**Background**

A maker of radio-control components, with its own tooling and assembly lines, wants a complete aircraft to sell beside its parts: a small electric flying wing, flown by live video from an on-board camera. Club pilots and beginners in low-level racing will throw it by hand from a field and land it on grass. It is a cheap product and cost weighs heavily, but it must arrive ready to fly. Expected volume is 10,000 a year.

**Goals**

- Give the camera a clear view ahead.
- Carry 40 g beyond the video gear.
- Fly for 8 minutes in mixed use.
- Give more static thrust than the loaded weight.
- Fly away from a 10 m/s throw, and hold itself level near 12 m/s with the controls centred.
- Let the pilot change the battery in the field without tools.
- Show its heading at dusk: red to port, green to starboard, and lights behind.

**Constraints**

- Under 450 g in the air, payload included.
- Ready to fly within 750 mm span, 420 mm length and 140 mm height, whichever way the propeller stands.
- Dives at 30 m/s, followed by the hardest pull-up that the wing can make. Any cover must hold 1.5 times the air's lift on it at that speed.
- Belly landings on grass. An upward blow of 20 N on the propeller must not tear out the motor.
- Loss of the radio signal stops the motor. A fault in the motor's or the lights' supply must leave the steering alive.
- It must take two items that the buyer stocks: a three-cell 11.1 V, 1300 mAh pack, 72 x 35 x 24 mm, 112 g, with an XT30 plug; and a camera with a 14 mm square case and M2 holes in its sides.
- The balance must be adjustable for differing loads.

# The design

**What the speeds and weights ask**

I budget 355 g, so 395 g or 3.9 N with payload. A wing of 0.105 m² leaves the hand at 10 m/s with a lift coefficient of 3.9 / (61 Pa x 0.105) = 0.6, which is comfortable. At 30 m/s the dynamic pressure is 551 Pa. If the wing then reaches a coefficient of 0.9, it lifts 551 x 0.105 x 0.9 = 52 N. That pull-up sizes the structure.

**Where a 127 mm propeller can go**

At the nose it would spin in front of the camera and meet the ground first. On a pylon over the wing, its axis must stand 63.5 mm above a surface that is already near z = 33, so the disc would reach 160 mm against a limit of 140. I put it behind the body, in a notch of the trailing edge. The elevon horns' inner faces stand at x = 76 mm, 12.5 mm outside the blade tips. A 6 inch propeller, 76 mm in radius, would touch them.

The price is that an upright blade reaches 36 mm below the belly (63.5 - 27.6). The pilot must cut the throttle before landing, and the mount must take a strike. The blade also sweeps past the hand that throws the wing. The main board therefore carries an accelerometer beside its gyro and locks the motor until 0.3 s after the push of a throw ends, when a wing at 10 m/s is 3 m from the hand. A switch on the transmitter sets the lock again after landing. That no swing of the arm or stumble frees it, and the height lost meanwhile, must be tested.

**One foam moulding and a straight tube**

A hollow shell with 1 mm plastic skins would weigh 2 x 0.105 m² x 1 mm x 0.9 g/cm³ = 190 g. Bead foam at 60 g a litre makes the whole wing for about 66 g. The shell's extra 124 g would bring the loaded aircraft to about 520 g, so foam wins.

Foam alone would bend too far at the root, so a carbon tube, 4 mm outside and 2.5 mm inside, is glued into a groove underneath. Half the lift, 26 N at 139 mm, gives 3.6 N·m. Over the tube's 5.3 mm³ that is 680 MPa, even if the foam carries nothing; pultruded carbon bears upwards of 1000 MPa. The tube is 420 mm long. The swept leading edge crosses its line about 257 mm out, so it could not go much further, and the outer panels rely on foam.

**Level flight without a tail**

The outer wing's mean line dips 1.4 mm at four fifths of the chord, which should hold the nose up at 12 m/s with the servos centred. Sweep and upturned tips, which stop at z = 68 mm, should keep it straight without separate fins. Both must be shown in flight.

I estimate the neutral point 173 mm aft and the balance 155 mm aft. The pack slides 28 mm under its strap, which moves the balance 112 x 28 / 355 = 9 mm. A 40 g payload on the pack pulls the balance 40 x 43 / 395 = 4 mm forward; sliding both fully aft recovers 3 mm of that.

**Elevons that are part of the wing**

Separate elevons would need hinges and fitting. Here each stays joined by a foam web 0.8 mm thick and 1.6 mm wide between two V-grooves. At 29 degrees its surface stretches 0.4 x 0.51 / 1.6 = 13 per cent. Its life must be tested, and a torn hinge can only be taped.

A micro servo lies in each half of the wing. Its 10.5 mm nylon arm drives a 1.2 mm steel rod to a horn on the elevon. Brass stoppers with set screws clamp the rod at both ends, so it needs no bends and trims without steps. A 45 degree servo throw gives 29 degrees each way.

At 30 m/s, full pressure on 199 x 32.5 mm is 3.6 N; at a third of the chord that is 0.039 N·m. The servo's rated 0.04 N·m becomes 0.058 at the hinge at neutral (levers of 15.0 and 10.3 mm), where the ratio is lowest. The web's own stiffness comes off that margin, and must be measured on moulded wings before release. At stall, with the arm's lever down to 5.7 mm, the rod carries 0.12 / 0.0057 = 21 N, which sizes horns and stoppers.

**Thrust, and a blade in the grass**

A bought 1806-size outrunner turns the 5 x 4 inch propeller directly at about 20,000 rpm. Its rated 0.05 N·m gives 105 W. An ideal disc of this size needs 54 W for 4.5 N, so that thrust is within reach. At 0.00415 N·m/A the torque takes 12 A; the controller bears 20 A. Thrust seats the shaft's shoulder on a bearing, so the circlip carries none of it.

The mount is glass-filled nylon. It butts against the notch's end, so thrust goes straight into foam. For the 20 N blow, toes reach forward to y = 224 mm. Each of the two screws then sees 20 x 52.5 / 17 / 2 = 31 N. Without toes the ears' front edge would be the pivot, at 20 x 39 / 3.5 / 2 = 111 N. The screws bite into an ASA anchor whose two keels run 46 mm through the foam, because screws would pull out of foam itself.

**A cover that holds in a dive and opens by hand**

Suction of nine tenths of 551 Pa over 0.0138 m² lifts the canopy with 7 N. Screws would hold it but need a tool. Instead, four hooks on a 1 mm polypropylene canopy snap under four ASA catches, overlapping by 1.85 mm in front and 1.15 mm behind. A rib across the dome stops it narrowing at the front pair, which takes most of the lift. I estimate that it holds 14 N and opens to a pinch of about 6 N.

**Power that keeps the steering alive**

The battery feeds the motor through a 25 A fuse. Servos, radio and video have their own 3 A fuse and 5 V converter, and the lights a regulator that folds back on a short. The 5 V load is 1.0 A for two stalled servos, about 0.4 A for radio and video and at most 0.2 A for lights and processor and 0.03 A for the alarm's buzzer, against 2 A. The controller cuts the motor at 9.6 V while the converter runs on to 6 V. The pack has no protection of its own. Left plugged in, it can be drained until it is a fire risk at the next charge. A 12 mm buzzer on the main board therefore sounds from 9.6 V down. An alarm that nobody hears saves no pack, so the manual also forbids charging one found below 9 V, 3 V a cell. How far the buzzer carries through the canopy must be tested.

Servo leads lie in grooves on top. Wing-light leads run in a groove underneath, closed by tape. The motor's three leads pass through a 6 mm way to a plug in the bay. The battery lead stands in a loop under the dome so that it reaches over the pack's travel.

**Shapes that 10,000 a year pays for**

The wing is steam moulded in one piece, in a tool of two halves whose ridges press the hinge webs. Its trailing edge stays at least 3 mm thick so that beads fill it. Canopy, catches, horns, arms, guard, mount, anchor, board carrier, camera frame and smoked polycarbonate lenses are injection moulded, with draft and few slides. Stoppers are turned, rods cut from spring wire, the heat sink sawn from an extrusion. The plywood battery tray is laser cut and needs no tool.

**Assembly and service**

Spar and guard go on first; then strap, tray, board carrier, anchor and catches; then lights, horns and servos; the tape; motor, controller and boards; propeller, battery and canopy last. Controller, receiver and transmitter peel off their tape. The motor's leads run under the controller, so that comes up first; then the motor leaves with its mount after two screws and one plug. Servos are glued, so changing one means cutting it out.

**Check against the brief**

- **View ahead:** met; the propeller is behind.
- **Mass:** met on budget, 395 g loaded against 450 g.
- **Size:** met, about 656 x 365 x 127 mm with a blade upright, against 750 x 420 x 140 mm.
- **Payload:** met for mass and room; 40 g rides on the pack, with about 30 mm of height under the dome, but the pilot must fix it there. Nothing in the model holds it yet, so a strap or pad must be added.
- **Thrust:** 4.5 N against 3.9 N by calculation; to be tested.
- **Eight minutes:** allows 1.3 x 0.8 x 60 / 8 = 7.8 A on average; to be tested.
- **Throw and 12 m/s trim:** to be tested, the throw with the motor's late start.
- **Battery without tools:** met; canopy, strap and plug open by hand, though the canopy's pinch force is an estimate to be tested.
- **Lights:** all four places provided, but their boards are still bare in the model: lamps, red to port, green to starboard and a pair behind, must be added; brightness through smoked lenses to be tested.
- **Dive and pull-up:** spar met by calculation; outer foam panels to be tested.
- **Cover:** needs 10.5 N, estimated 14 N; to be tested.
- **Belly landing:** guard fitted; its wear, and a blade that stops upright, to be tested.
- **Propeller blow:** the toes' roots reach about 70 MPa, the tightest margin in the mount; to be tested.
- **Signal loss and supply faults:** provided for; to be tested.
- **Pack and camera:** met; the bay's floor is 46 x 103 mm for a pack of 35 x 72 mm, the main board has an XT30 socket, and the camera frame is 14.2 mm wide inside with side holes for M2 screws.
- **Balance:** adjustable, but a full payload leaves it about 1 mm forward.
- **Cost:** not costed; parts, tools and assembly must be priced before release.

design.py (build123d, millimetres) builds the pieces and their assembly, and ends with product, the parts list, where each made piece names the folder of its shop programs. Its other words: bodies: what moves as one, the first standing still; joins: how the copies of a body hold; joints: a tree, each at 0 in the pose drawn; loops: pins that close a linkage; cables: drawn only; order: each copy with the way it comes from, and how far; show: about six seconds of the product at work; in_place: wound, tied or threaded where it sits; limbs: a latch, tab or flap that bends as part of its piece; yearly: how many are made in a year; spec: the ratings, loads, sizes and flows of such a product; drives: what moves each axis; tools: tool points with their payload; balances: it walks, flies, swims or balances. Part 1 of 2:

FILE: design.py
import functools
import math
from bisect import bisect

from build123d import *

# x runs along the span to port, y aft from the nose, z up. Sizes in x are those of the port side.

# ---- Wing
# x; leading edge y, z; trailing edge y, z; height above and below the chord; thickness of the trailing edge; reflex
# The trailing edge is 3 mm thick or more, so that the beads fill it
# The reflex is how far the mean line dips at four fifths of the chord: it trims the wing for 12 m/s with the servos centred
WING_ROWS = [
    (-12, 6, 15, 284, 23, 15, 14.8, 3, 0),
    (0, 3.5, 15, 284, 23, 15, 15.5, 3, 0),
    (12, 6, 15, 284, 23, 15, 14.8, 3, 0),
    (21, 12.5, 15.1, 284, 23, 14.9, 13.6, 3, 0),
    (28, 21, 15.3, 284, 23, 14.8, 12.2, 3, 0),
    (37, 34.5, 15.7, 284, 23, 14.7, 10, 3, 0),
    (54, 62.5, 16.8, 284, 22.6, 14.4, 6.8, 3, 0),
    (65, 78, 17.5, 284, 22.6, 14.2, 5.7, 3, 0.7),
    (80, 93.5, 18, 285.5, 22.7, 13.5, 4.6, 3.5, 1.4),
    (96, 107.5, 18, 289.5, 22.8, 12.5, 4.1, 3.5, 1.4),
    (117, 122, 18, 295, 23, 11.4, 3.7, 3.5, 1.4),
    (145, 138, 18, 302, 23.4, 10.1, 3.4, 3.5, 1.4),
    (176, 154, 18, 310, 24, 8.8, 3.4, 3.5, 1.4),
    (222, 178, 18, 322, 24.8, 7.2, 3.3, 3.5, 1.4),
    (267, 201.5, 18, 333.5, 25.8, 5.9, 2.9, 3.5, 1.4),
    (283, 211, 18.3, 339.5, 28, 5.5, 2.9, 3.5, 0.8),
    (295, 221, 20.2, 346, 33, 5.1, 3, 3.5, 0),
    (305, 236, 23.8, 352.5, 41, 5, 3.3, 4.2, 0),
    (313, 255, 30.3, 358.5, 52, 5, 4, 5.3, 0),
    (319, 274.5, 39.5, 363, 63, 5.2, 4.4, 6, 0),
    (324, 297, 53, 367, 74, 5.2, 4.6, 6.6, 0),
    (327.5, 316, 67, 370, 83, 5.2, 4.6, 7, 0),
    (330, 331, 80, 373, 92, 5.2, 4.6, 7, 0),
]
WING_STATIONS = [0, 8, 16, 23, 30, 38, 46, 54, 63, 73, 84, 96, 110, 125, 142, 160, 180, 200, 220, 240,
                 256, 270, 281, 290, 297, 303, 308, 312, 316, 319, 322, 325, 327.5, 330]
TIP_Z = 68
FOAM_DRAFT = 2
SKY, GROUND = 100, -10  # where open pockets end
NOTCH = [(18, 252), (29.5, 243.5), (56, 243.2), (77.2, 241.8)]
PEDESTAL_Y, PEDESTAL_Z, PEDESTAL_HALF, PEDESTAL_FOOT = 222, 36.5, 20, 30
BAY_HALF = 23
BAY_FLOORS = [(42, 145, 11.5), (138, 191, 15), (185, 230, 24)]  # from y, to y, floor z
FINGER_ROOM = (31.5, 60, 130)  # beside the battery: half width, from y, to y
SPAR_D, SPAR_BORE, SPAR_LENGTH, SPAR_Y, SPAR_Z = 4, 2.5, 420, 196.5, 18.8
GLUE = 0.03  # bond line
GROOVE_W = 2
SEAM_X, SEAM_W, SEAM_DEPTH = 62, 0.8, 0.3  # the fine line on top where the body meets the wing
SERVO_GROOVE_Y, SERVO_GROOVE_Z = 223, 25.6
TAIL_GROOVE_X, TAIL_GROOVE_Y = 36, 228
LIGHT_GROOVE_X, LIGHT_GROOVE_Y, LIGHT_GROOVE_Z = (22.3, 190), 175, 17.6  # from the bay to the wing light
PLUG_WAY = (5.4, 6.8)  # the hole at each end of that groove, which passes the light's plug
TAPE_HALF, TAPE_W, TAPE_T = 196, 12, 0.1  # closes the groove and its holes

# ---- Elevons
HINGE_ROOT, HINGE_SWEEP, HINGE_RISE = (76, 251.5, 20.4), 14, 0.6
ELEVON_OUT_X, ELEVON_GAP, ELEVON_CHORD, ELEVON_THROW = 270.1, 2, 32.5, 30
WEB_T, WEB_W, HINGE_BEVEL = 0.8, 1.6, 45  # the hinge is a web of the wing's own foam
HORN_SEAT = (3.8, 3.8)  # above the hinge line, at that line and at the trailing edge
HORN_WALL, HORN_BLADE, HORN_TIP_R, HORN_Y, HORN_HEEL, HORN_FRONT = 1.1, 1.5, 2.7, 262.3, 279, 2.4

# ---- Servos and linkage
SERVO_X, SERVO_Y, SERVO_Z = 73.3, 222, 25.8  # underside of the case, on the output axis
SERVO_L, SERVO_T, SERVO_H, SERVO_AXIS = 18.4, 8.4, 18.5, 4.2
SERVO_LUGS, SERVO_LUG_Z, SERVO_LUG_T, SERVO_LUG_HOLES = 24.6, 13, 1.2, 21.7
SERVO_TOP, SPLINE_D, SPLINE_H = 21.3, 3.9, 2.2
ARM_R, ARM_TIP_R, ARM_LEAN, ARM_T, ARM_HUB_D, ARM_HUB_H = 10.5, 2.8, 12, 1.5, 6.6, 3
ARM_POCKET = (100.5, 214, 234.5)  # to x, from y, to y
SERVO_THROW = 45
STOPPER_D, STOPPER_L, STOPPER_PIN_D, STOPPER_PIN_L, STOPPER_COLLAR = 4, 5.6, 2.4, 2.2, 0.9
CLIP_GROOVE_D, CLIP_GROOVE_W, CLIP_D, CLIP_T = 1.5, 0.45, 4, 0.4  # DIN 6799 E-clip 1.5
STOPPER_HOLE_D, STOPPER_HOLE_Z, STOPPER_BORE, STOPPER_TAPPED = 1.3, 2, 4.9, 3.7
LINK_HOLE_D = 2.6
ROD_D, ROD_OVER = 1.2, 3

# ---- Canopy
CANOPY_WALL = 1
CANOPY_PLAN = [(0, 10.8), (11.5, 13), (22, 22.5), (28, 36), (34.3, 53), (39.3, 71), (40, 84), (40, 98), (38.2, 122),
               (30.8, 145), (26.3, 171), (26, 195), (26, 210), (26, 221), (25.8, 229)]
CANOPY_TAIL = 237
SEAT = [(-20, 21.3), (10, 21.3), (22, 22.1), (36, 24.5), (53, 27), (71, 29.2), (85, 30.8), (100, 31.9), (122, 32.5),
        (145, 32), (171, 30.6), (195, 29.1), (229, 26.8), (270, 24)]  # y, z of the rim's underside
# y, half width, top z, fullness
DOME_ROWS = [(30, 12, 33, 2.7), (34, 18, 41, 2.7), (39, 22.5, 48, 2.7), (45, 26, 54.5, 2.7), (55, 30.5, 62, 2.7),
             (70, 35, 68, 2.7), (85, 36, 69.5, 2.7), (100, 36, 68.5, 2.7), (120, 34.5, 64.5, 2.7),
             (143, 28, 60, 2.9), (170, 23.5, 54.5, 3.2), (195, 23.2, 47.5, 3.5), (217, 23.2, 41.5, 3.9), (250, 23.2, 43, 4.3)]
# The dome and its tail meet in a crease
DOME_STATIONS = [30, 32, 35, 39, 45, 53, 62, 73, 86, 100, 114, 128, 142, 156, 170, 184, 196, 207, 217]
TAIL_STATIONS = [217, 233, 250]
# half width, front y at the foot and at the top, top z
HOOD, HOOD_SHOULDER = (11.4, 14.6, 26, 50.5), (16, 23, 30, 45.5)
HOOD_FOOT_Z, HOOD_BACK_Y, HOOD_DRAFT = 19, 56, 2
WINDOW_HALF, WINDOW_Y, ROOF_Z = 7.2, (14.2, 28.3), 47
CATCH_Y = (91, 215.3)
CATCH_L, CATCH_W, CATCH_TOP = 12, 10.8, 2.3  # from the foot of the dome and from the seat
CATCH_BASE, CATCH_STEM_T, CATCH_STEM_H, CATCH_PLAY = 1.6, 1.4, 8, 0.15
NOTCH_PLAY = (0.2, 0.7)  # of the rim at each end of a catch: the front pair locates the canopy
HOOK_W, HOOK_H, HOOK_Z = 8, 8, 0.4
HOOK_REACH, HOOK_RAMP = (2, 1.3), (15, 10)  # front and rear: the front pair takes nearly all of the air's lift
RIB_DEPTH, RIB_ROOT, RIB_EDGE = (2.5, 5.5), 0.95, 0.7  # across the dome at the front catches: at its feet and its crown
COVE = 1.8  # the blend from the dome to its rim

# ---- Nose guard and camera
GUARD_WALL, GUARD_RIM_Z, GUARD_HALF = 1.1, 13.5, 30
GUARD_LENGTH = 88
CAMERA_Y, CAMERA_Z, CAMERA_W, CAMERA_L, LENS_D, LENS_L, CAMERA_SCREW = 26.4, 36.2, 14, 12, 9.5, 7.2, 6.5
CAMERA_HOLE_D = 2.2
FRAME_WALL, FRAME_FOOT_Z, FRAME_DEPTH, FRAME_TOE, FRAME_PLAY = 1.3, 20.5, 10.5, 5, 0.1

# ---- Lights
WING_LENS = [(176, 148), (176, 180), (237, 180)]
WING_LENS_Z, LENS_WALL = 20.2, 1.2
LENS_NOSE, LENS_NOSE_Z = [(176, 148), (237, 180), (217.5, 180), (176, 158.5)], 13  # where it wraps the leading edge
WING_LIGHT_AT, WING_LIGHT_OUTLINE = (LIGHT_GROOVE_X[1], LIGHT_GROOVE_Y), [(-8, 3), (-8, -12.3), (8, -4), (8, 3)]
LIGHT_BOARD_T, LIGHT_BOARD_R = 0.8, 1
TAIL_LENS_AT, TAIL_LENS_SIZE, TAIL_LENS_WALL = (41, 238.3, 24.8), (23, 7, 5.2), 1.1
TAIL_LIGHT_SIZE = (20.2, 4.4)

# ---- Propeller drive
MOTOR_Y, MOTOR_Z, MOTOR_D, MOTOR_L = 258, 27.6, 23, 15.5
MOTOR_HOLES = [(r * math.cos(math.radians(a)), r * math.sin(math.radians(a)))
               for r, a in ((8, 45), (6, 135), (8, 225), (6, 315))]  # standard 12 and 16 mm motor pattern, M2
MOTOR_BASE_T, MOTOR_SHAFT_D, PROP_SHAFT_D, PROP_SHAFT_L = 2.5, 3, 5, 12.4
STATOR_D, STATOR_H, STATOR_Z, STATOR_TEETH, MAGNETS, AIR_GAP = 18, 6, 5, 12, 14, 0.3
BEARING_D, BEARING_W, BEARING_Z = 6, 2.5, (1.2, 8.5)  # MR63
PROP_ANGLE, HUB_D, HUB_H, PROP_BORE = 24, 10, 6, 5.05
# radius, chord, blade angle, thickness, chord's middle behind the radius
BLADE_ROWS = [(3.4, 5.5, 25, 2.6, 0), (9, 9, 35, 2.3, 0.3), (16, 15, 38, 1.8, 1), (25, 13.8, 32, 1.5, 0.6),
              (40, 10.4, 22, 1.1, 0), (55, 6.6, 16.5, 0.7, -0.4), (61.5, 4.6, 14.5, 0.5, -0.6), (63.5, 2.6, 14, 0.4, -0.6)]
BLADE_STATIONS = [3.4, 6, 9, 12, 15, 18, 22, 27, 33, 40, 47, 53, 58, 61.5, 63.5]
BLADE_EDGE = 0.2  # the trailing edge
FIREWALL_T, SHROUD_D, SHROUD_WALL, SHROUD_END = 2, 27, 1.4, 267
CHEEK_X, CHEEK_T, CHEEK_TOP, CHEEK_END = 7.2, 2.2, 43.3, 263
EAR_T, EAR_FRONT, EAR_SCREW, EAR_PEG, PEG_D = 1.8, 237.5, (15.3, 241), (13, 247), 1.6
MOUNT_DRAFT, SCREW_HOLE_D, PEG_HOLE_D = 0.6, 2.5, 1.9
TOE_Y, TOE_HALF, TOE_TOP = 224, 13, 39.6  # the mount's toes reach under the canopy and take the prying off its screws
ANCHOR_HALF, ANCHOR_Y, ANCHOR_T, BOSS_D, BOSS_H, PILOT_D = 18, (235.5, 251.5), 1.5, 4.8, 5.6, 1.8
KEEL_X, KEEL_T = 8.4, 1.4  # the anchor's two keels, at their lowest
KEEL_TOP, KEEL_BOTTOM = [(202, 24.5), (215, 27)], [(202.2, 19.5), (222, 19.5), (248, 27)]  # y, z
PHASE_D, PHASE_PITCH, PHASE_Z, PHASE_WAY = 1.8, 1.9, 35.4, (6, 34.4)  # the motor's 20 AWG silicone leads, and the width and floor of their way
MR30_SIZE, MR30_PITCH, MR30_GRIP, MR30_DEPTH, MR30_Y = (11.9, 5.2, 13), 3.5, 7, 5, 201  # MR30 connector
ESC_SIZE, ESC_Y = (13, 22, 2.9), 243.5
SINK_L, SINK_Y, SINK_H, SINK_BASE, FIN_T, FIN_PITCH, FINS = 21, 249, 3.1, 1, 0.9, 2.5, 6

# ---- Bay
# The pack slides from y = 80 to 108 under its strap; where it lies, the wing balances at a sixth of its mean chord
BATTERY_SIZE, BATTERY_Y = (35, 72, 24), 100
BATTERY_LOOP_Z = 55  # the top of the pack's lead, which is long enough to plug in with the pack right forward
BALANCE_PLUG, BALANCE_PLUG_AT = (12.3, 7.7, 4), (-10.5, 26)  # JST XH, 4 poles
TRAY_SIZE, TRAY_Y, TRAY_R, TRAY_WINDOW, TRAY_WINDOW_PITCH = (35, 100, 1.5), 93.5, 3, (23, 30), 54
STRAP_W, STRAP_T, STRAP_Y = 15, 1.2, 93
STRAP_WAY_R, STRAP_WAY_Z = 75, 5  # an arc under the tray that leads a new strap from one finger room up into the other
BOARD_SIZE, BOARD_Y, BOARD_R, BOARD_HOLES = (40, 44, 1.2), 168, 2, 30.5  # standard 30.5 mm pattern
CARRIER_W, CARRIER_T, CARRIER_WINDOW = 38, 1.4, 24
POWER_SOCKETS = [(0, -17.5), (0, -10.5)]  # battery, speed controller
HEADERS = [(-6, 16.5), (-2, 16.5), (2, 16.5), (6, 16.5)]  # starboard servo, receiver, throttle, port servo
VIDEO_SOCKETS = [(-16.5, -7), (16.5, -7)]  # three poles: camera, transmitter
LIGHT_SOCKETS = [(16.5, 1), (-16.5, 1), (16.5, 8), (-16.5, 8)]  # two poles: port and starboard tail lights, then wing lights
BUZZER_D, BUZZER_H, BUZZER_PITCH, BUZZER_AT = 12, 9.5, 7.6, (0, 2.5)  # the low-voltage alarm
XT30_SIZE, XT30_PITCH, XT30_PIN_D, XT30_GRIP = (10.2, 5.2, 8), 5, 1.6, 7  # XT30 connector
HEADER_PITCH, HEADER_PIN, SERVO_PLUG_H, CONTACT_GRIP = 2.54, 0.64, 14, 0.03  # standard servo connector
PH_SIZE, PH_PITCH, PH_PIN, PH_OFFSET, PH_GRIP = (3.9, 4.5, 6), 2, 0.5, 0.55, 2  # JST PH connector, less its pins' span
VTX_SIZE, VTX_Y = (20, 20, 4.5), 113  # on the port wall of the finger room, clear of the pack's way
RECEIVER_SIZE, RECEIVER_AT = (11, 18, 3.5), (-15.2, 200.5)
WHIP_AT, WHIP_STEM, VIDEO_QUARTER_WAVE, RADIO_QUARTER_WAVE = (8, 0), 9, 13, 31  # antennas

# ---- Places that follow from the sizes
HINGE = Plane(Location(HINGE_ROOT) * Rot(Z=HINGE_SWEEP) * Rot(Y=-HINGE_RISE))
# The wing's own axes: y is square to the port hinge line and z to the starboard one, so that each elevon fills a box
WING_Y = HINGE.y_dir.rotate(Axis((0, 0, 0), HINGE.x_dir), 46)
WING_Z = WING_Y.cross(Vector(-HINGE.x_dir.X, HINGE.x_dir.Y, HINGE.x_dir.Z))
WING_FRAME = Plane((0, 0, 0), WING_Y.cross(WING_Z), WING_Z)
ARM_X = SERVO_X + SERVO_TOP + 0.2 + ARM_HUB_H - ARM_T / 2  # middle of arm and horn
ARM_Y = SERVO_Y + ARM_R * math.sin(math.radians(ARM_LEAN))
ROD_Z = SERVO_Z + ARM_R * math.cos(math.radians(ARM_LEAN))
STOPPER_X = ARM_X + STOPPER_PIN_L / 2
ROD_X = STOPPER_X + STOPPER_HOLE_Z
ROD_L = round(HORN_Y - ARM_Y + 2 * ROD_OVER)
PARTING_Y = MOTOR_Y - FIREWALL_T / 2
EAR_RISE = (PARTING_Y - EAR_SCREW[1]) * math.tan(math.radians(MOUNT_DRAFT))
MOUNT_SEAT = Pos(0, PARTING_Y, PEDESTAL_Z) * Rot(X=-MOUNT_DRAFT)  # the drafted underside of the mount's ears
WELL_Z, DECK_Z, SHELF_Z = (floor for _, _, floor in BAY_FLOORS)
TRAY_Z = WELL_Z - TRAY_SIZE[2]
BOARD_Z = DECK_Z + BOSS_H
BOARD_TOP = BOARD_Z + BOARD_SIZE[2]
VTX_PLACE = Pos(FINGER_ROOM[0], VTX_Y, WELL_Z) * Rot(Y=FOAM_DRAFT) * Plane((0, 0, VTX_SIZE[1] / 2 + 0.1), (0, -1, 0), (-1, 0, 0)).location
FRAME_HALF = CAMERA_W / 2 + FRAME_PLAY + FRAME_WALL
UP = (Align.CENTER, Align.CENTER, Align.MIN)
DOWN = (Align.CENTER, Align.CENTER, Align.MAX)
SIDES = (1, -1)


def between(rows, at):
    """The row at any place, on smooth curves that pass through the rows and never overshoot them."""
    rates = [[(v - u) / (b[0] - a[0]) for u, v in zip(a, b)] for a, b in zip(rows, rows[1:])]
    inner = [[2 * p * q / (p + q) if p * q > 0 else 0 for p, q in zip(a, b)] for a, b in zip(rates, rates[1:])]
    slopes = [rates[0], *inner, rates[-1]]
    k = min(max(bisect([row[0] for row in rows], at) - 1, 0), len(rows) - 2)
    h = rows[k + 1][0] - rows[k][0]
    t = (at - rows[k][0]) / h
    return [(1 + 2 * t) * (1 - t) ** 2 * a + t * (1 - t) ** 2 * h * p + t * t * (3 - 2 * t) * b + t * t * (t - 1) * h * q
            for a, b, p, q in zip(rows[k], rows[k + 1], slopes[k], slopes[k + 1])][1:]


def both_ways(stations):
    return [-x for x in stations[:0:-1]] + list(stations)


def other_side(place):
    """The starboard place that mirrors a port place."""
    p = Plane(place)
    return Plane((-p.origin.X, p.origin.Y, p.origin.Z), (p.x_dir.X, -p.x_dir.Y, -p.x_dir.Z),
                 (-p.z_dir.X, p.z_dir.Y, p.z_dir.Z)).location


def pair(place):
    return [place, other_side(place)]


def mirrored(part):
    with BuildPart() as twin:
        mirror(part, about=Plane.YZ)
    return twin.part


def pocket(x0, x1, y0, y1, floor, radius=0.0, draft=FOAM_DRAFT, to=45):
    """A drafted pocket that opens from its floor toward `to`."""
    with BuildPart() as room:
        with BuildSketch(Plane.XY.offset(floor)):
            with Locations(((x0 + x1) / 2, (y0 + y1) / 2)):
                RectangleRounded(x1 - x0, y1 - y0, radius) if radius else Rectangle(x1 - x0, y1 - y0)
        extrude(amount=to - floor, taper=-draft)
    return room.part


# ---------------------------------------------------------------- wing
def reflex_share(t):
    """Nothing at the nose and at the trailing edge, and 1 at four fifths of the chord."""
    return 12.2 * t ** 4 * (1 - t)


def wing_section(x, grow=0.0):
    """The reflexed aerofoil at x; grow thickens it by that wall."""
    y0, z0, y1, z1, above, below, edge, reflex = between(WING_ROWS, abs(x))
    sweep = between(WING_ROWS, abs(x) + 0.5)[0] - between(WING_ROWS, abs(x) - 0.5)[0]
    y0 -= grow * math.hypot(1, sweep)
    steps, edges = [k / 12 for k in range(13)], []
    for height, lip in ((above + grow * 1.05, edge / 2), (-below - grow * 1.05, -edge / 2)):
        def point(s):
            t = s * s
            return Vector(x, y0 + (y1 - y0) * t, z0 + (z1 - z0 + lip) * t + 2.9 * height * s * (1 - t) ** 1.3 - reflex * reflex_share(t))
        ways = [Vector(0, 0, 2.9 * height), (point(1) - point(0.98)) * 50]
        edges.append(Edge.make_spline([point(s) for s in steps], ways, parameters=steps, scale=False))
    return Wire([edges[0], Edge.make_line(edges[0] @ 1, edges[1] @ 1), edges[1]])


@functools.cache
def wing_skin(x0, x1, grow=0.0):
    return Solid.make_loft([wing_section(x, grow) for x in both_ways(WING_STATIONS) if x0 <= x <= x1])


@functools.cache
def wing_blank():
    """The port half of the wing's outer body, with the pedestal of the motor mount."""
    with BuildPart() as blank:
        add(wing_skin(-46, 330))
        with BuildSketch(Plane.XZ.offset(-PEDESTAL_Y)) as hump:
            Polygon((-PEDESTAL_FOOT, 23), (PEDESTAL_FOOT, 23), (PEDESTAL_HALF + 1.5, PEDESTAL_Z),
                    (-PEDESTAL_HALF - 1.5, PEDESTAL_Z), align=None)
            fillet(hump.vertices().group_by(Axis.Y)[-1], 4)
        extrude(amount=PEDESTAL_Y - MOTOR_Y)
        split(bisect_by=Plane.YZ)
    return blank.part


def hinge_y(x):
    return HINGE_ROOT[1] + (x - HINGE_ROOT[0]) * math.tan(math.radians(HINGE_SWEEP))


def hinge_u(x):
    """The distance along the hinge line at which it reaches x."""
    return (x - HINGE_ROOT[0]) / math.cos(math.radians(HINGE_SWEEP))


def seat_z(y):
    return between(SEAT, y)[0]


def catch_place(y):
    """Upright, where the port side of the dome stands on the seat."""
    return Pos(between(DOME_ROWS, y)[0], y, seat_z(y))


@functools.cache
def trailing_cuts():
    """The propeller's notch, and the slot that frees the port elevon's outer end."""
    half = [*NOTCH, (NOTCH[-1][0], 350)]
    with BuildPart() as notch:
        with BuildSketch(Plane.XY.offset(14)):
            Polygon(*half, *[(-x, y) for x, y in half[::-1]], align=None)
        extrude(amount=SKY - 14, taper=-1)
    return [notch.part, pocket(ELEVON_OUT_X, ELEVON_OUT_X + ELEVON_GAP, hinge_y(ELEVON_OUT_X) - WEB_W, 350, 14, draft=1)]


def hinge_groove(way):
    """The V above (1) or below (-1) the port elevon's web."""
    depth = 8
    mouth = WEB_W / 2 + depth * math.tan(math.radians(HINGE_BEVEL))
    with BuildPart() as groove:
        with BuildSketch(Plane(HINGE.from_local_coords((-3, 0, 0)), HINGE.y_dir, HINGE.x_dir)):
            with Locations((0, way * WEB_T / 2)):
                Trapezoid(2 * mouth, depth, 90 - HINGE_BEVEL, rotation=90 + 90 * way, align=(Align.CENTER, Align.MAX))
        extrude(amount=hinge_u(ELEVON_OUT_X) + 12)
        add(pocket(HINGE_ROOT[0] - 1, ELEVON_OUT_X + ELEVON_GAP - 0.2, 200, 350, HINGE_ROOT[2] - way * 3, draft=1, to=HINGE_ROOT[2] + way * 15), mode=Mode.INTERSECT)
    return groove.part


def horn_seat():
    """The flat on the port elevon that locates its horn plate."""
    with BuildPart() as seat:
        add(horn_slab(0, 10, v0=0).moved(Pos(HINGE_ROOT)))
        add(pocket(HINGE_ROOT[0] - 1, ARM_X + HORN_BLADE / 2 + 0.2, 200, 350, HINGE_ROOT[2], draft=1), mode=Mode.INTERSECT)
    return seat.part


def body_seam():
    with BuildPart() as seam:
        add(pocket(SEAM_X - SEAM_W / 2, SEAM_X + SEAM_W / 2, 0, NOTCH[0][1], between(WING_ROWS, SEAM_X)[1] + 4, draft=0))
        add(wing_skin(38, 96, -SEAM_DEPTH), mode=Mode.SUBTRACT)
    return seam.part


def strap_way():
    with BuildPart() as way:
        with Locations(Plane.XZ.offset(-STRAP_Y)), Locations((0, STRAP_WAY_Z + STRAP_WAY_R)):
            Cylinder(STRAP_WAY_R, 2 * STRAP_W)
        add(pocket(0.5 - FINGER_ROOM[0], FINGER_ROOM[0] - 0.5, STRAP_Y - STRAP_W / 2 - 1, STRAP_Y + STRAP_W / 2 + 1, 0, to=WELL_Z + 2), mode=Mode.INTERSECT)
    return way.part


@functools.cache
def wing_top_cuts():
    """What the upper half of the tool forms, in the middle and to port."""
    with BuildPart() as seat:
        add(canopy_outline(0.3))
        add(seat_slab(0), mode=Mode.SUBTRACT)
    with BuildPart() as lens_room:
        with BuildSketch(Plane.XY.offset(WING_LENS_Z)):
            Polygon(*WING_LENS[::-1], align=None)
            offset(amount=GLUE, kind=Kind.INTERSECTION)
        extrude(amount=20, taper=-1)
    with BuildPart() as nose_room:
        with BuildSketch(Plane.XY.offset(LENS_NOSE_Z)):
            Polygon(*LENS_NOSE, align=None)
            offset(amount=GLUE * 2, kind=Kind.INTERSECTION)
        extrude(amount=20, taper=-1)
    front = SERVO_Y + SERVO_AXIS - SERVO_L
    lugs = (SERVO_LUGS - SERVO_L) / 2
    floor = SERVO_Z - SERVO_T / 2
    tail_x, tail_y, tail_z = TAIL_LENS_AT
    tail_w, tail_h, _ = TAIL_LENS_SIZE
    shaft_x, (shaft_w, shaft_l) = LIGHT_GROOVE_X[0], PLUG_WAY
    port = [
        hinge_groove(1), horn_seat(), body_seam(), lens_room.part, nose_room.part,
        pocket(SERVO_X - GLUE, SERVO_X + SERVO_TOP + 1, front - GLUE, front + SERVO_L + GLUE, floor, draft=1),
        pocket(SERVO_X + SERVO_LUG_Z - 0.3, SERVO_X + SERVO_LUG_Z + SERVO_LUG_T + 0.3, front - lugs - 0.2,
               front + SERVO_L + lugs + 0.2, floor, draft=1),
        pocket(SERVO_X + SERVO_H - 0.5, *ARM_POCKET, floor + 0.3, 2),
        pocket(BAY_HALF - 5, SERVO_X + 2, SERVO_GROOVE_Y - GROOVE_W / 2, SERVO_GROOVE_Y + GROOVE_W / 2, SERVO_GROOVE_Z, draft=1),
        pocket(BAY_HALF - 7, TAIL_GROOVE_X + 0.5, TAIL_GROOVE_Y - 0.8, TAIL_GROOVE_Y + 0.8, SERVO_GROOVE_Z - 0.4, draft=1),
        pocket(tail_x - tail_w / 2 - GLUE, tail_x + tail_w / 2 + GLUE, tail_y, tail_y + 12, tail_z - tail_h / 2, draft=1),
        pocket(tail_x - 1.5, tail_x + 1.5, tail_y - 6, tail_y + 1, tail_z - 1, draft=1),
        pocket(shaft_x - shaft_w / 2, shaft_x + shaft_w / 2, LIGHT_GROOVE_Y - shaft_l / 2, LIGHT_GROOVE_Y + shaft_l / 2, 6, 0.5, draft=1),
        anchor_keel(GLUE, 45),
        pocket(-1, EAR_SCREW[0] + BOSS_D / 2, TOE_Y, EAR_SCREW[1] + BOSS_D / 2, PEDESTAL_Z - BOSS_H - 1, 0.5, draft=1),
    ]
    for y in CATCH_Y:
        stem = max(HOOK_REACH) + 2 * CATCH_PLAY
        # The level floor under the catch's head sets its height, and the stems stay clear of theirs; the hook has room to be pressed inward
        for x0, x1, half, floor in ((stem, CATCH_W, CATCH_L / 2, CATCH_BASE), (stem, stem + CATCH_STEM_T, CATCH_L / 2, CATCH_STEM_H + 0.3),
                                    (CATCH_W - CATCH_STEM_T, CATCH_W, CATCH_L / 2, CATCH_STEM_H + 0.3),
                                    (-2 * max(HOOK_REACH) - CANOPY_WALL, stem + 0.5, HOOK_W / 2 + 1, HOOK_H + 1)):
            port.append(pocket(x0 - GLUE, x1 + GLUE, -half - GLUE, half + GLUE, -floor, draft=0.5, to=15).moved(catch_place(y)))
    tray_w, tray_l, _ = TRAY_SIZE
    middle = [
        *trailing_cuts(), seat.part,
        *[pocket(-BAY_HALF + k * 0.3, BAY_HALF - k * 0.3, y0, y1, z, 3) for k, (y0, y1, z) in enumerate(BAY_FLOORS)],
        pocket(-FINGER_ROOM[0], *FINGER_ROOM, WELL_Z, 6),
        pocket(-tray_w / 2 - 0.2, tray_w / 2 + 0.2, TRAY_Y - tray_l / 2 - 0.2, TRAY_Y + tray_l / 2 + 0.2, TRAY_Z, TRAY_R), strap_way(),
        pocket(-FRAME_HALF - 0.2, FRAME_HALF + 0.2, CAMERA_Y - FRAME_WALL - FRAME_TOE - 0.2, BAY_FLOORS[0][0] + 3, FRAME_FOOT_Z),
        pocket(-ANCHOR_HALF - 0.1, ANCHOR_HALF + 0.1, TOE_Y, MOTOR_Y, PEDESTAL_Z - ANCHOR_T),
        anchor_way(),
        Solid.make_box(700, 200, SKY - TIP_Z, Plane((-350, 250, TIP_Z))),
    ]
    return middle + port


@functools.cache
def wing_bottom_cuts():
    """What the lower half of the tool forms, in the middle and to port."""
    with BuildPart() as spar_groove:
        with BuildSketch(Plane.YZ):
            with Locations((SPAR_Y, SPAR_Z)):
                Circle(SPAR_D / 2 + GLUE)
            r = SPAR_D / 2 + GLUE
            Polygon((SPAR_Y - r, SPAR_Z), (SPAR_Y - r - 0.5, GROUND), (SPAR_Y + r + 0.5, GROUND), (SPAR_Y + r, SPAR_Z), align=None)
        extrude(amount=SPAR_LENGTH / 2 + 0.5, both=True)
    (x, y), (hole_l, hole_w) = WING_LIGHT_AT, PLUG_WAY
    port = [hinge_groove(-1),
            pocket(*LIGHT_GROOVE_X, y - GROOVE_W / 2, y + GROOVE_W / 2, LIGHT_GROOVE_Z, to=GROUND),
            pocket(x - hole_w / 2, x + hole_w / 2, y - hole_l / 2, y + hole_l / 2, WING_LENS_Z + 0.5, 0.5, to=GROUND)]
    return [spar_groove.part] + port


@functools.cache
def make_wing():
    """One moulding with both elevons, in the wing's own axes."""
    with BuildPart() as level:
        add(wing_blank())
        for cut in wing_top_cuts() + wing_bottom_cuts():
            add(cut, mode=Mode.SUBTRACT)
        mirror(about=Plane.YZ)
    with BuildPart() as wing:
        add(WING_FRAME.to_local_coords(level.part))
    return wing.part


def make_lead_tape():
    """It follows the belly from one wing light to the other."""
    strip = wing_blank() & Solid.make_box(TAPE_HALF + 1, TAPE_W, SKY, Plane((-1, LIGHT_GROOVE_Y - TAPE_W / 2, GROUND)))
    belly = min(strip.faces(), key=lambda face: face.normal_at().Z)
    with BuildPart() as tape:
        add(Solid.extrude(belly, (0, 0, -TAPE_T)))
        mirror(about=Plane.YZ)
    return tape.part


def make_spar():
    with BuildPart() as spar:
        with BuildSketch(Plane.YZ):
            Circle(SPAR_D / 2)
            Circle(SPAR_BORE / 2, mode=Mode.SUBTRACT)
        extrude(amount=SPAR_LENGTH / 2, both=True)
    return spar.part


# ---------------------------------------------------------------- horns
def elevon_top(v):
    return HORN_SEAT[0] + (HORN_SEAT[1] - HORN_SEAT[0]) * v / ELEVON_CHORD


def horn_slab(z0, z1, v0=-10.0, v1=45.0):
    """A layer that lies parallel to the horn's seat, about the root of the hinge line."""
    with BuildPart() as slab:
        with BuildSketch(Plane(HINGE.x_dir * -40, HINGE.y_dir, HINGE.x_dir)):
            Polygon((v0, elevon_top(v0) + z0), (v1, elevon_top(v1) + z0), (v1, elevon_top(v1) + z1), (v0, elevon_top(v0) + z1), align=None)
        extrude(amount=110)
    return slab.part


def horn_eye():
    return Vector(ARM_X, HORN_Y, ROD_Z) - Vector(HINGE_ROOT)


def make_port_horn():
    """About the root of the hinge line: a plate on the elevon, a skirt over its end, and the blade."""
    eye = horn_eye()
    width = eye.X + HORN_BLADE / 2
    front, rear = HORN_FRONT, ELEVON_CHORD / math.cos(math.radians(HINGE_SWEEP))
    skew = width * math.tan(math.radians(HINGE_SWEEP))
    with BuildPart() as plate:
        with BuildSketch():
            Polygon((0, front), (width + 0.2, front + skew), (width + 0.2, rear + skew), (0, rear), align=None)
        extrude(amount=12)
        add(horn_slab(GLUE, GLUE + HORN_WALL), mode=Mode.INTERSECT)
    with BuildPart() as skirt:
        with BuildSketch(Plane.XZ):
            Polygon((0.1, -2), (HORN_WALL, -2), (HORN_WALL + 0.1, 9), (0, 9), align=None)
        extrude(amount=-rear)
        with BuildSketch(Plane.YZ):
            Polygon((front + 0.55, -1.7), (rear - 0.3, 0.6), (rear - 0.1, 9), (front + 0.35, 9), align=None)
        extrude(amount=3, both=True, mode=Mode.INTERSECT)
        add(horn_slab(GLUE + HORN_WALL / 2, 20), mode=Mode.SUBTRACT)
    y0, y1 = eye.Y - HORN_TIP_R - 0.2, HORN_HEEL - HINGE_ROOT[1]
    with BuildPart() as blade:
        with BuildSketch(Plane.YZ.offset(eye.X)):
            with Locations((eye.Y, eye.Z)):
                Circle(HORN_TIP_R)
            Polygon((y0, 3), (y1, 3), (eye.Y + HORN_TIP_R * 0.7, eye.Z + HORN_TIP_R * 0.7), (eye.Y - HORN_TIP_R + 0.01, eye.Z), align=None)
        extrude(amount=HORN_BLADE, both=True)
        with BuildSketch(Plane.XZ):
            Polygon((eye.X - HORN_BLADE / 2 - 0.15, 2), (eye.X + HORN_BLADE / 2 + 0.15, 2),
                    (eye.X + HORN_BLADE / 2 - 0.05, 22), (eye.X - HORN_BLADE / 2 + 0.05, 22), align=None)
        extrude(amount=-rear, mode=Mode.INTERSECT)
        add(horn_slab(-20, GLUE + HORN_WALL / 2), mode=Mode.SUBTRACT)
    with BuildPart() as horn:
        add([plate.part, skirt.part, blade.part])
        with Locations(Plane(eye, z_dir=(1, 0, 0))):
            Cylinder(LINK_HOLE_D / 2, 4, mode=Mode.SUBTRACT)
    return horn.part


def make_starboard_horn():
    return mirrored(make_port_horn())


# ---------------------------------------------------------------- servos and linkage
def make_servo_case():
    """The output axis is z; the case is long in y."""
    middle = SERVO_AXIS - SERVO_L / 2
    with BuildPart() as case:
        with BuildSketch():
            with Locations((0, middle)):
                RectangleRounded(SERVO_T, SERVO_L, 0.6)
        extrude(amount=SERVO_H)
        with BuildSketch(Plane.XY.offset(SERVO_LUG_Z)):
            with Locations((0, middle)):
                RectangleRounded(SERVO_T - 0.2, SERVO_LUGS, 0.6)
                with GridLocations(1, SERVO_LUG_HOLES, 1, 2):
                    Circle(0.9, mode=Mode.SUBTRACT)
        extrude(amount=SERVO_LUG_T)
        with BuildSketch(Plane.XY.offset(SERVO_H)):
            Circle(SERVO_T / 2 - 0.2)
            with Locations((0, -SERVO_T / 2 - 0.3)):
                Circle(2.3)
        extrude(amount=SERVO_TOP - SERVO_H)
        with Locations((0, 0, SERVO_TOP)):
            Hole(SPLINE_D / 2 + 0.03, 5)
    return case.part


def make_servo_output():
    with BuildPart() as output:
        with Locations((0, 0, SERVO_TOP - 4.95)):
            Cylinder(SPLINE_D / 2, 4.95 + SPLINE_H, align=UP)
        with BuildSketch(Plane.XY.offset(SERVO_TOP + 0.2)):
            with PolarLocations(SPLINE_D / 2, 20):
                Rectangle(0.3, 0.3, rotation=45)
        extrude(amount=SPLINE_H, mode=Mode.SUBTRACT)
        with Locations((0, 0, SERVO_TOP + SPLINE_H)):
            Hole(0.8, 4.5)
    return output.part


def make_servo_arm():
    """On the output axis z, pointing along y. Its socket is the servo's 20-tooth spline; its eye takes the rod stopper's pin."""
    with BuildPart() as arm:
        with BuildSketch(Plane.XY.offset(ARM_HUB_H)):
            Circle(ARM_HUB_D / 2)
        extrude(amount=-ARM_HUB_H, taper=1)
        with BuildSketch(Plane.XY.offset(ARM_HUB_H - ARM_T)):
            Polygon((-3.1, 0), (3.1, 0), (ARM_TIP_R, ARM_R), (-ARM_TIP_R, ARM_R), align=None)
            with Locations((0, ARM_R)):
                Circle(ARM_TIP_R)
                Circle(LINK_HOLE_D / 2, mode=Mode.SUBTRACT)
        extrude(amount=ARM_T)
        with BuildSketch():
            Circle(SPLINE_D / 2)
            with PolarLocations(SPLINE_D / 2, 20):
                Rectangle(0.3, 0.3, rotation=45, mode=Mode.SUBTRACT)
        extrude(amount=SPLINE_H - 0.2, mode=Mode.SUBTRACT)
        Hole(0.9)
    return arm.part


def make_rod_stopper():
    """The barrel stands on z = 0; its pin, with the groove for the clip, points down."""
    pin, groove, collar = STOPPER_PIN_D / 2, CLIP_GROOVE_D / 2, -STOPPER_PIN_L - CLIP_GROOVE_W
    end = collar - STOPPER_COLLAR
    with BuildPart() as stopper:
        with BuildSketch(Plane.XZ):
            Polygon((0, end), (pin - 0.3, end), (pin, end + 0.3), (pin, collar), (groove, collar), (groove, -STOPPER_PIN_L),
                    (pin, -STOPPER_PIN_L), (pin, 0), (STOPPER_D / 2, 0), (STOPPER_D / 2, STOPPER_L - 0.2), (STOPPER_D / 2 - 0.2, STOPPER_L),
                    (1, STOPPER_L), (1, STOPPER_L - STOPPER_TAPPED), (0.8, STOPPER_L - STOPPER_TAPPED),
                    (0.8, STOPPER_L - STOPPER_BORE + 0.5), (0, STOPPER_L - STOPPER_BORE), align=None)
        revolve(axis=Axis.Z)
        with Locations(Plane((0, 0, STOPPER_HOLE_Z), z_dir=(0, 1, 0))):
            Cylinder(STOPPER_HOLE_D / 2, STOPPER_D + 1, mode=Mode.SUBTRACT)
    return stopper.part


def make_pushrod():
    with BuildPart() as rod:
        with BuildSketch(Plane.XZ):
            Circle(ROD_D / 2)
        extrude(amount=ROD_L / 2, both=True)
    return rod.part


# ---------------------------------------------------------------- canopy
@functools.cache
def canopy_outline(margin=0.0):
    half = [(x + margin * (x > 0), y - margin * (y < 25)) for x, y in CANOPY_PLAN]
    with BuildPart() as outline:
        with BuildSketch(Plane.XY.offset(15)):
            with BuildLine():
                rim = Spline(*[(-x, y) for x, y in half[:0:-1]], *half)
                ThreePointArc(rim @ 1, (0, CANOPY_TAIL + margin), rim @ 0)
            make_face()
        extrude(amount=SKY - 15, dir=(0, 0, 1))
    return outline.part


@functools.cache
def seat_slab(lift):
    """All that lies under the canopy's seat, raised by lift."""
    with BuildPart() as slab:
        with BuildSketch(Plane.YZ):
            with BuildLine():
                seat = Spline(*[(y, seat_z(y) + lift) for y in range(-20, 271, 10)])
                Polyline(seat @ 1, (270, GROUND - lift), (-20, GROUND - lift), seat @ 0)
            make_face()
        extrude(amount=80 + lift, both=True)
    return slab.part


def dome_section(y, inset):
    rows = DOME_ROWS[:-1] if y <= TAIL_STATIONS[0] else DOME_ROWS[-2:]
    half, top, full = between(rows, y)
    before, after = between(rows, y - 0.5), between(rows, y + 0.5)
    high = top - seat_z(y)
    half -= inset * math.sqrt(1 + (after[0] - before[0]) ** 2 + (half / (high * full)) ** 2) * 1.05
    high -= inset * math.hypot(1, after[1] - before[1])
    reach = (1 + 3 / high) ** (1 / full)
    across = [reach * math.sin(k * math.pi / 20) / math.sin(0.4 * math.pi) for k in range(-8, 9)]
    arch = Edge.make_spline([Vector(half * u, y, seat_z(y) + high * (1 - abs(u) ** full)) for u in across], parameters=list(range(17)))
    return Wire([arch, Edge.make_line(arch @ 1, arch @ 0)])


def hood_block(half, foot_y, top_y, top, inset):
    half, top = half - inset, top - inset
    lean = (top - HOOD_FOOT_Z) * math.tan(math.radians(HOOD_DRAFT))
    with BuildPart() as block:
        with BuildSketch(Plane.YZ):
            Polygon((foot_y + inset * 1.1, HOOD_FOOT_Z), (HOOD_BACK_Y, HOOD_FOOT_Z), (HOOD_BACK_Y - 2, top), (top_y + inset * 0.7, top), align=None)
        extrude(amount=half + 1, both=True)
        with BuildSketch(Plane.XZ):
            Polygon((-half, HOOD_FOOT_Z), (half, HOOD_FOOT_Z), (half - lean, top), (lean - half, top), align=None)
        extrude(amount=-HOOD_BACK_Y - 1, mode=Mode.INTERSECT)
        if not inset:
            fillet([edge for edge in block.edges() if abs(edge.tangent_at(0).Z) > 0.5], 2)
            fillet(block.edges().group_by(Axis.Z)[-1], 1.3)
    return block.part


@functools.cache
def canopy_form(inset):
    """The canopy's outer face, or a face that far inside it, as a solid that takes in all below the seat."""
    with BuildPart() as hood:
        add(hood_block(*HOOD, inset))
        add(pocket(-WINDOW_HALF - inset * 0.9, WINDOW_HALF + inset * 0.9, 5, HOOD_BACK_Y + 5, ROOF_Z - inset, to=60), mode=Mode.SUBTRACT)
    with BuildPart() as form:
        for stations in (DOME_STATIONS, TAIL_STATIONS):
            add(Solid.make_loft([dome_section(y, inset) for y in stations]))
        add(hood_block(*HOOD_SHOULDER, inset))
        add(hood.part)
        add(seat_slab(CANOPY_WALL - inset))
    return form.part


def canopy_window():
    return pocket(-WINDOW_HALF + 0.3, WINDOW_HALF - 0.3, *WINDOW_Y, HOOD_FOOT_Z, 1.5, draft=1, to=60)


def cove_section(y):
    """The blend between the dome's port side and the rim, let a little way into both."""
    half, top, full = between(DOME_ROWS[:-1] if y <= TAIL_STATIONS[0] else DOME_ROWS[-2:], y)
    foot, side = (half * (1 - z / (top - seat_z(y))) ** (1 / full) for z in (CANOPY_WALL, CANOPY_WALL + COVE))
    a, b, c, inside = (Vector(x, y, seat_z(y) + CANOPY_WALL + z) for x, z in
                       ((side - 0.2, COVE), (foot + COVE / 5, COVE / 3.5), (foot + COVE, -0.15), (foot - 0.7, -0.15)))
    return Wire([Edge.make_three_point_arc(a, b, c), Edge.make_line(c, inside), Edge.make_line(inside, a)])


def canopy_rib():
    """It keeps the dome from narrowing when the air lifts it."""
    y, sections = CATCH_Y[0], []
    arch = dome_section(y, CANOPY_WALL / 2).edges().filter_by(GeomType.BSPLINE)[0]
    for k in range(21):
        root, along = arch @ (k / 20), arch % (k / 20)
        depth = CANOPY_WALL / 2 + RIB_DEPTH[0] + (RIB_DEPTH[1] - RIB_DEPTH[0]) * math.sin(k * math.pi / 20)
        edge = root + along.cross(Vector(0, -1, 0)) * depth
        sections.append(Wire.make_polygon([p + (0, side * t / 2, 0) for p, t, side in
                                           ((root, RIB_ROOT, -1), (root, RIB_ROOT, 1), (edge, RIB_EDGE, 1), (edge, RIB_EDGE, -1))]))
    return Solid.make_loft(sections) - seat_slab(0.3)


def rim_notch(y, play, floor=-2, inner=-0.1):
    """Where the port catch at y stands in the rim, which so can't slide along it."""
    return pocket(inner, CATCH_W, -CATCH_L / 2 - play, CATCH_L / 2 + play, floor, draft=0, to=5).moved(catch_place(y))


def canopy_hook(y, reach, ramp):
    """On the port side: a level ledge, and under it a steep ramp that draws the dome's side in as it is pressed down."""
    tip = reach - HOOK_H * math.tan(math.radians(ramp))
    with BuildPart() as hook:
        with BuildSketch(Plane.XZ):
            Polygon((-CANOPY_WALL - 0.05, HOOK_Z), (0.1 - CANOPY_WALL, -HOOK_H), (tip, -HOOK_H), (reach, 0), (reach, HOOK_Z), align=None)
        extrude(amount=HOOK_W / 2, both=True)
        add(pocket(-5, 5, -HOOK_W / 2 + 0.3, HOOK_W / 2 - 0.3, -HOOK_H - 1, draft=1, to=2), mode=Mode.INTERSECT)
    return hook.part.moved(catch_place(y))


@functools.cache
def make_canopy():
    """Pressed down, it snaps under its catches and holds twice the air's lift; a pinch of 6 N above a pair of them frees it."""
    with BuildPart() as canopy:
        add(canopy_form(0))
        cove = Solid.make_loft([cove_section(y) for y in DOME_STATIONS[1:] + TAIL_STATIONS[1:]])
        add([cove, mirrored(cove)])
        add(canopy_outline(), mode=Mode.INTERSECT)
        add(canopy_form(CANOPY_WALL), mode=Mode.SUBTRACT)
        add(canopy_window(), mode=Mode.SUBTRACT)
        for y, play, reach, ramp in zip(CATCH_Y, NOTCH_PLAY, HOOK_REACH, HOOK_RAMP):
            notch, hook = rim_notch(y, play), canopy_hook(y, reach, ramp)
            add([notch, mirrored(notch)], mode=Mode.SUBTRACT)
            add([hook, mirrored(hook)])
        add(canopy_rib())
    return canopy.part


def make_canopy_catch():
    """x points away from the dome's foot. The lip lies over the canopy's hook; two stems are glued into the foam."""
    lip, stem, back = HOOK_Z + CATCH_PLAY, max(HOOK_REACH) + 2 * CATCH_PLAY, CATCH_W - CATCH_STEM_T

    def stem_tip(x):
        return [(x, 0.5 - CATCH_STEM_H), (x + 0.3, -CATCH_STEM_H), (x + CATCH_STEM_T - 0.3, -CATCH_STEM_H), (x + CATCH_STEM_T, 0.5 - CATCH_STEM_H)]
    with BuildPart() as catch:
        with BuildSketch(Plane.XZ):
            Polygon((CATCH_PLAY, lip), (stem, lip), *stem_tip(stem), (stem + CATCH_STEM_T, -CATCH_BASE), (back, -CATCH_BASE), *stem_tip(back),
                    (CATCH_W, CATCH_TOP - 0.8), (CATCH_W - 0.8, CATCH_TOP), (CATCH_PLAY + 0.8, CATCH_TOP), (CATCH_PLAY, lip + 0.4), align=None)
        extrude(amount=CATCH_L / 2, both=True, taper=0.5)
        with BuildSketch(Plane.YZ):
            with Locations((-CATCH_L / 2, CATCH_TOP), (CATCH_L / 2, CATCH_TOP)):
                Rectangle(1, 1, rotation=45)
        extrude(amount=CATCH_W + 1, mode=Mode.SUBTRACT)
    return catch.part


# ---------------------------------------------------------------- nose
def guard_form(grow):
    return wing_skin(-46, 46, grow)


@functools.cache
def make_nose_guard():
    with BuildPart() as guard:
        add(guard_form(GLUE + GUARD_WALL))
        with BuildSketch(Plane.XY.offset(GROUND)):
            with BuildLine():
                Polyline((-GUARD_HALF, 60), (-GUARD_HALF, -5), (GUARD_HALF, -5), (GUARD_HALF, 60))
                EllipticalCenterArc((0, 60), GUARD_HALF, GUARD_LENGTH - 60, start_angle=0, arc_size=180)
            make_face()
        extrude(amount=GUARD_RIM_Z - GROUND, dir=(0, 0, 1), mode=Mode.INTERSECT)
        add(guard_form(GLUE), mode=Mode.SUBTRACT)
    return guard.part


def make_camera():
    """The lens looks along -y from the front of the case at y = 0."""
    with BuildPart() as camera:
        with BuildSketch(Plane.XZ):
            RectangleRounded(CAMERA_W, CAMERA_W, 1)
        extrude(amount=-CAMERA_L)
        with BuildSketch():
            Polygon((0, 0), (0, -LENS_L + 0.3), (2.2, -LENS_L + 0.6), (3.4, -LENS_L + 0.9), (3.8, -LENS_L), (LENS_D / 2 - 0.4, -LENS_L),
                    (LENS_D / 2, -LENS_L + 0.4), (LENS_D / 2, -LENS_L + 3), (4, -LENS_L + 3.4), (4, -2.5), (LENS_D / 2, -2.5),
                    (LENS_D / 2, 0), align=None)
        revolve(axis=Axis.Y)
        with Locations(*[Plane((s * CAMERA_W / 2, CAMERA_SCREW, 0), z_dir=(s, 0, 0)) for s in SIDES]):
            Hole(1, 3.5)
    return camera.part


def make_camera_frame():
    """A box that is open at the back, about the camera's front, on a foot with a toe."""
    foot = FRAME_FOOT_Z - CAMERA_Z
    with BuildPart() as frame:
        with BuildSketch(Plane.XZ.offset(-FRAME_DEPTH)):
            with Locations((0, (foot + FRAME_HALF) / 2)):
                RectangleRounded(2 * FRAME_HALF, FRAME_HALF - foot, 1.5)
        extrude(amount=FRAME_DEPTH + FRAME_WALL, taper=0.5)
        with BuildSketch(Plane.XZ.offset(FRAME_WALL)):
            with Locations((0, foot + 0.1 + FRAME_WALL / 2)):
                Rectangle(CAMERA_W - 1, FRAME_WALL)
        extrude(amount=FRAME_TOE, taper=0.5)
        with BuildSketch(Plane.XZ):
            with Locations((0, (foot + FRAME_HALF) / 2)):
                RectangleRounded(CAMERA_W + 2 * FRAME_PLAY, FRAME_HALF - foot - 2 * FRAME_WALL, 0.5)
        extrude(amount=-FRAME_DEPTH - 1, taper=-0.5, mode=Mode.SUBTRACT)
        with Locations(Plane.XZ):
            Cylinder(LENS_D / 2 + 0.15, 4, mode=Mode.SUBTRACT)
        with Locations(Plane((0, CAMERA_SCREW, 0), z_dir=(1, 0, 0))):
            Hole(CAMERA_HOLE_D / 2)
    return frame.part


# ---------------------------------------------------------------- lights
def wing_lens_room(inset):
    """The hollow over the light board, that far inside the lens."""
    (x0, y0), (x1, y1) = LENS_NOSE[3], LENS_NOSE[2]
    with BuildPart() as room:
        with BuildSketch(Plane.XY.offset(WING_LENS_Z - 0.5)):
            Polygon((x0, y0 - inset * 1.1), (x1 + inset * 2.2, y1), (x0, y1), align=None)
            offset(amount=-inset, kind=Kind.INTERSECTION)
        extrude(amount=14, taper=1)
        add(wing_skin(160, 256, -inset), mode=Mode.INTERSECT)
    return room.part

def lens_bed():
    """The foam that the lens stands on, behind its nose."""
    (x0, y0), (x1, y1) = LENS_NOSE[3], LENS_NOSE[2]
    dx, dy = (x1 - x0) / 2, (y1 - y0) / 2
    with BuildPart() as bed:
        with BuildSketch(Plane.XY.offset(WING_LENS_Z)):
            Polygon((x0 - dx, y0 - dy), (x1 + 2 * dx, y1 + 2 * dy), (x0 - dx, y1 + 2 * dy), align=None)
        extrude(amount=LENS_NOSE_Z - 3 - WING_LENS_Z, taper=-1)
    return bed.part


def make_port_wing_lens():
    with BuildPart() as lens:
        with BuildSketch(Plane.XY.offset(LENS_NOSE_Z)):
            Polygon(*WING_LENS[::-1], align=None)
            offset(amount=0.08, kind=Kind.INTERSECTION)
        extrude(amount=20, taper=0.6)
        add(wing_skin(160, 256), mode=Mode.INTERSECT)
        add(lens_bed(), mode=Mode.SUBTRACT)
        add(wing_lens_room(LENS_WALL), mode=Mode.SUBTRACT)
    return lens.part


def make_starboard_wing_lens():
    return mirrored(make_port_wing_lens())


def make_tail_lens():
    """A cap that is open toward -z."""
    w, h, depth = TAIL_LENS_SIZE
    with BuildPart() as lens:
        with BuildSketch():
            RectangleRounded(w, h, 0.8)
        extrude(amount=depth, taper=1)
        fillet(lens.edges().group_by(Axis.Z)[-1], 0.6)
        with BuildSketch():
            RectangleRounded(w - 2 * TAIL_LENS_WALL, h - 2 * TAIL_LENS_WALL, 0.4)
        extrude(amount=depth - TAIL_LENS_WALL, taper=1, mode=Mode.SUBTRACT)
    return lens.part


def make_port_light_board():
    """About the pads of its lead; the front edge follows the wing's."""
    with BuildPart() as board:
        with BuildSketch() as outline:
            Polygon(*WING_LIGHT_OUTLINE, align=None)
            fillet(outline.vertices(), LIGHT_BOARD_R)
        extrude(amount=LIGHT_BOARD_T)
    return board.part


def make_starboard_light_board():
    return mirrored(make_port_light_board())


def make_tail_light_board():
    with BuildPart() as board:
        with BuildSketch():
            RectangleRounded(*TAIL_LIGHT_SIZE, LIGHT_BOARD_R)
        extrude(amount=LIGHT_BOARD_T)
    return board.part


# ---------------------------------------------------------------- propeller drive
def pilot_hole():
    """Down through a boss, drafted and with a lead-in, for a 2.2 mm tapping screw."""
    with BuildPart() as hole:
        with BuildSketch(Plane.XZ):
            Polygon((0, 0), (0, -BOSS_H), (PILOT_D / 2 - 0.08, -BOSS_H), (PILOT_D / 2, -0.3), (PILOT_D / 2 + 0.3, 0), align=None)
        revolve(axis=Axis.Z)
    return hole.part


def ear_outline():
    toe, front, butt = (y - PARTING_Y for y in (TOE_Y, EAR_FRONT, NOTCH[0][1]))
    return [(0, toe - 1), (TOE_HALF - 2, toe - 1), (TOE_HALF, front), (PEDESTAL_HALF - 1.75, front), (PEDESTAL_HALF - 1, front + 1),
            (PEDESTAL_HALF, butt - 2), (PEDESTAL_HALF - 6, 0.01), (0, 0.01)]


def make_motor_mount():
    """About the motor's axis y, with the middle of the firewall at y = 0."""
    floor, top = PEDESTAL_Z - MOTOR_Z, CHEEK_TOP - MOTOR_Z
    outer, front = CHEEK_X + CHEEK_T, EAR_FRONT - PARTING_Y
    butt = NOTCH[0][1] - PARTING_Y
    with BuildPart() as saddle:
        with BuildSketch(Plane.XZ):
            Polygon((CHEEK_X, floor), (PEDESTAL_HALF + 1, floor), (PEDESTAL_HALF + 1, floor + EAR_T), (outer + 1.2, floor + EAR_T),
                    (outer, floor + EAR_T + 1.2), (outer, top - 0.6), (outer - 0.6, top), (CHEEK_X, top), align=None)
        extrude(amount=PARTING_Y - TOE_Y, taper=MOUNT_DRAFT)
        with BuildSketch(Plane.YZ):
            toe_top = TOE_TOP - MOTOR_Z
            Polygon((front, toe_top + 0.2), (front, top), (front - 20, top), (front - 20, toe_top - 0.1), align=None)
        extrude(amount=PEDESTAL_HALF, mode=Mode.SUBTRACT)
        with BuildSketch():
            Polygon(*ear_outline(), align=None)
        extrude(amount=30, mode=Mode.INTERSECT)
        with BuildSketch(Plane.XZ):
            Polygon((CHEEK_X, floor), (outer, floor), (outer, top - 0.6), (outer - 0.6, top), (CHEEK_X, top), align=None)
        extrude(amount=PARTING_Y - CHEEK_END, taper=MOUNT_DRAFT)
    with BuildPart() as cup:
        for length in (-butt, PARTING_Y - SHROUD_END):
            with BuildSketch(Plane.XZ):
                Circle(SHROUD_D / 2)
            extrude(amount=length, taper=MOUNT_DRAFT)
        with Locations((0, 0, floor - 0.2)):
            Box(2 * CHEEK_X + 1, 30, 10, align=UP, mode=Mode.SUBTRACT)
    with BuildPart() as mount:
        add([cup.part, saddle.part, mirrored(saddle.part)])
        for way, length in ((1, -butt), (-1, SHROUD_END - PARTING_Y)):
            with BuildSketch(Plane.XZ.offset(way * FIREWALL_T / 2)):
                Circle(SHROUD_D / 2 - SHROUD_WALL if way < 0 else SHROUD_D / 2 - 2.4)
            extrude(amount=way * length, taper=-MOUNT_DRAFT, mode=Mode.SUBTRACT)
        with BuildSketch(Plane.XZ):
            Circle(3.3)
            with Locations(*[(x, -y) for x, y in MOTOR_HOLES]):
                Circle(1.1)
            with Locations((0, PHASE_WAY[1] - MOTOR_Z)):
                RectangleRounded(PHASE_WAY[0], 5, 0.6, align=(Align.CENTER, Align.MIN))
        extrude(amount=FIREWALL_T, both=True, mode=Mode.SUBTRACT)
        for (x, y), d in ((EAR_SCREW, SCREW_HOLE_D), (EAR_PEG, PEG_HOLE_D)):
            with Locations((x, y - PARTING_Y, floor), (-x, y - PARTING_Y, floor)):
                Cylinder(d / 2, 2 * EAR_T + 1, mode=Mode.SUBTRACT)
    return mount.part


def keel_outline():
    """The anchor's keel from the side: deep in the pedestal, and on along the bay's floor to the spar."""
    return [*KEEL_BOTTOM, (KEEL_BOTTOM[-1][0] + 0.2, PEDESTAL_Z + 1), (TOE_Y - 1, PEDESTAL_Z + 1), *KEEL_TOP[::-1]]


def anchor_keel(grow=0.0, open_to=None):
    """The port keel; grown and open upward, its slot in the foam."""
    low, high = KEEL_BOTTOM[0][1] - 1, open_to or PEDESTAL_Z + 2
    outline = [*KEEL_BOTTOM, (KEEL_BOTTOM[-1][0] + 0.4, high), (KEEL_TOP[0][0] - 1, high)] if open_to else keel_outline()
    with BuildPart() as keel:
        with BuildSketch(Plane.YZ):
            Polygon(*outline, align=None)
        extrude(amount=2 * KEEL_X)
        add(pocket(KEEL_X - KEEL_T / 2 - grow, KEEL_X + KEEL_T / 2 + grow, SPAR_Y, MOTOR_Y, low, draft=MOUNT_DRAFT, to=high + 1), mode=Mode.INTERSECT)
    return keel.part


def anchor_way():
    return pocket(-PHASE_WAY[0] / 2, PHASE_WAY[0] / 2, TOE_Y, MOTOR_Y, PHASE_WAY[1])


def over_mount_seat():
    return Solid.make_box(100, 100, 20, Plane((-50, -80, 0))).moved(MOUNT_SEAT)


@functools.cache
def make_mount_anchor():
    """The deck, with two pegs, that takes the mount's screws and toes, on two keels; the motor's leads lie in a way down its middle."""
    deck = PEDESTAL_Z - ANCHOR_T
    seat, (screw_x, screw_y) = PEDESTAL_Z + EAR_RISE, EAR_SCREW
    with BuildPart() as anchor:
        add(anchor_keel())
        add(pocket(0, ANCHOR_HALF, *ANCHOR_Y, deck, 1.5, draft=1, to=PEDESTAL_Z + 1))
        add(pocket(KEEL_X - 2, TOE_HALF - 1, TOE_Y - 0.5, ANCHOR_Y[0] + 2, deck, 1, draft=1, to=PEDESTAL_Z + 1))
        add(pocket(0, screw_x, screw_y - KEEL_T / 2, screw_y + KEEL_T / 2, seat - BOSS_H + 0.3, draft=1, to=PEDESTAL_Z + 1))
        with BuildSketch(Plane.XY.offset(PEDESTAL_Z + 1)):
            with Locations(EAR_SCREW):
                Circle(BOSS_D / 2 - 0.05)
        extrude(amount=seat - BOSS_H - PEDESTAL_Z - 1, taper=1)
        add([over_mount_seat(), anchor_way()], mode=Mode.SUBTRACT)
        with BuildSketch(Plane.XY.offset(PEDESTAL_Z)):
            with Locations(EAR_PEG):
                Circle(PEG_D / 2)
        extrude(amount=1.4, taper=3)
        with Locations((*EAR_SCREW, seat + 0.03)):
            add(pilot_hole(), mode=Mode.SUBTRACT)
        split(bisect_by=Plane.YZ)
        mirror(about=Plane.YZ)
    return anchor.part
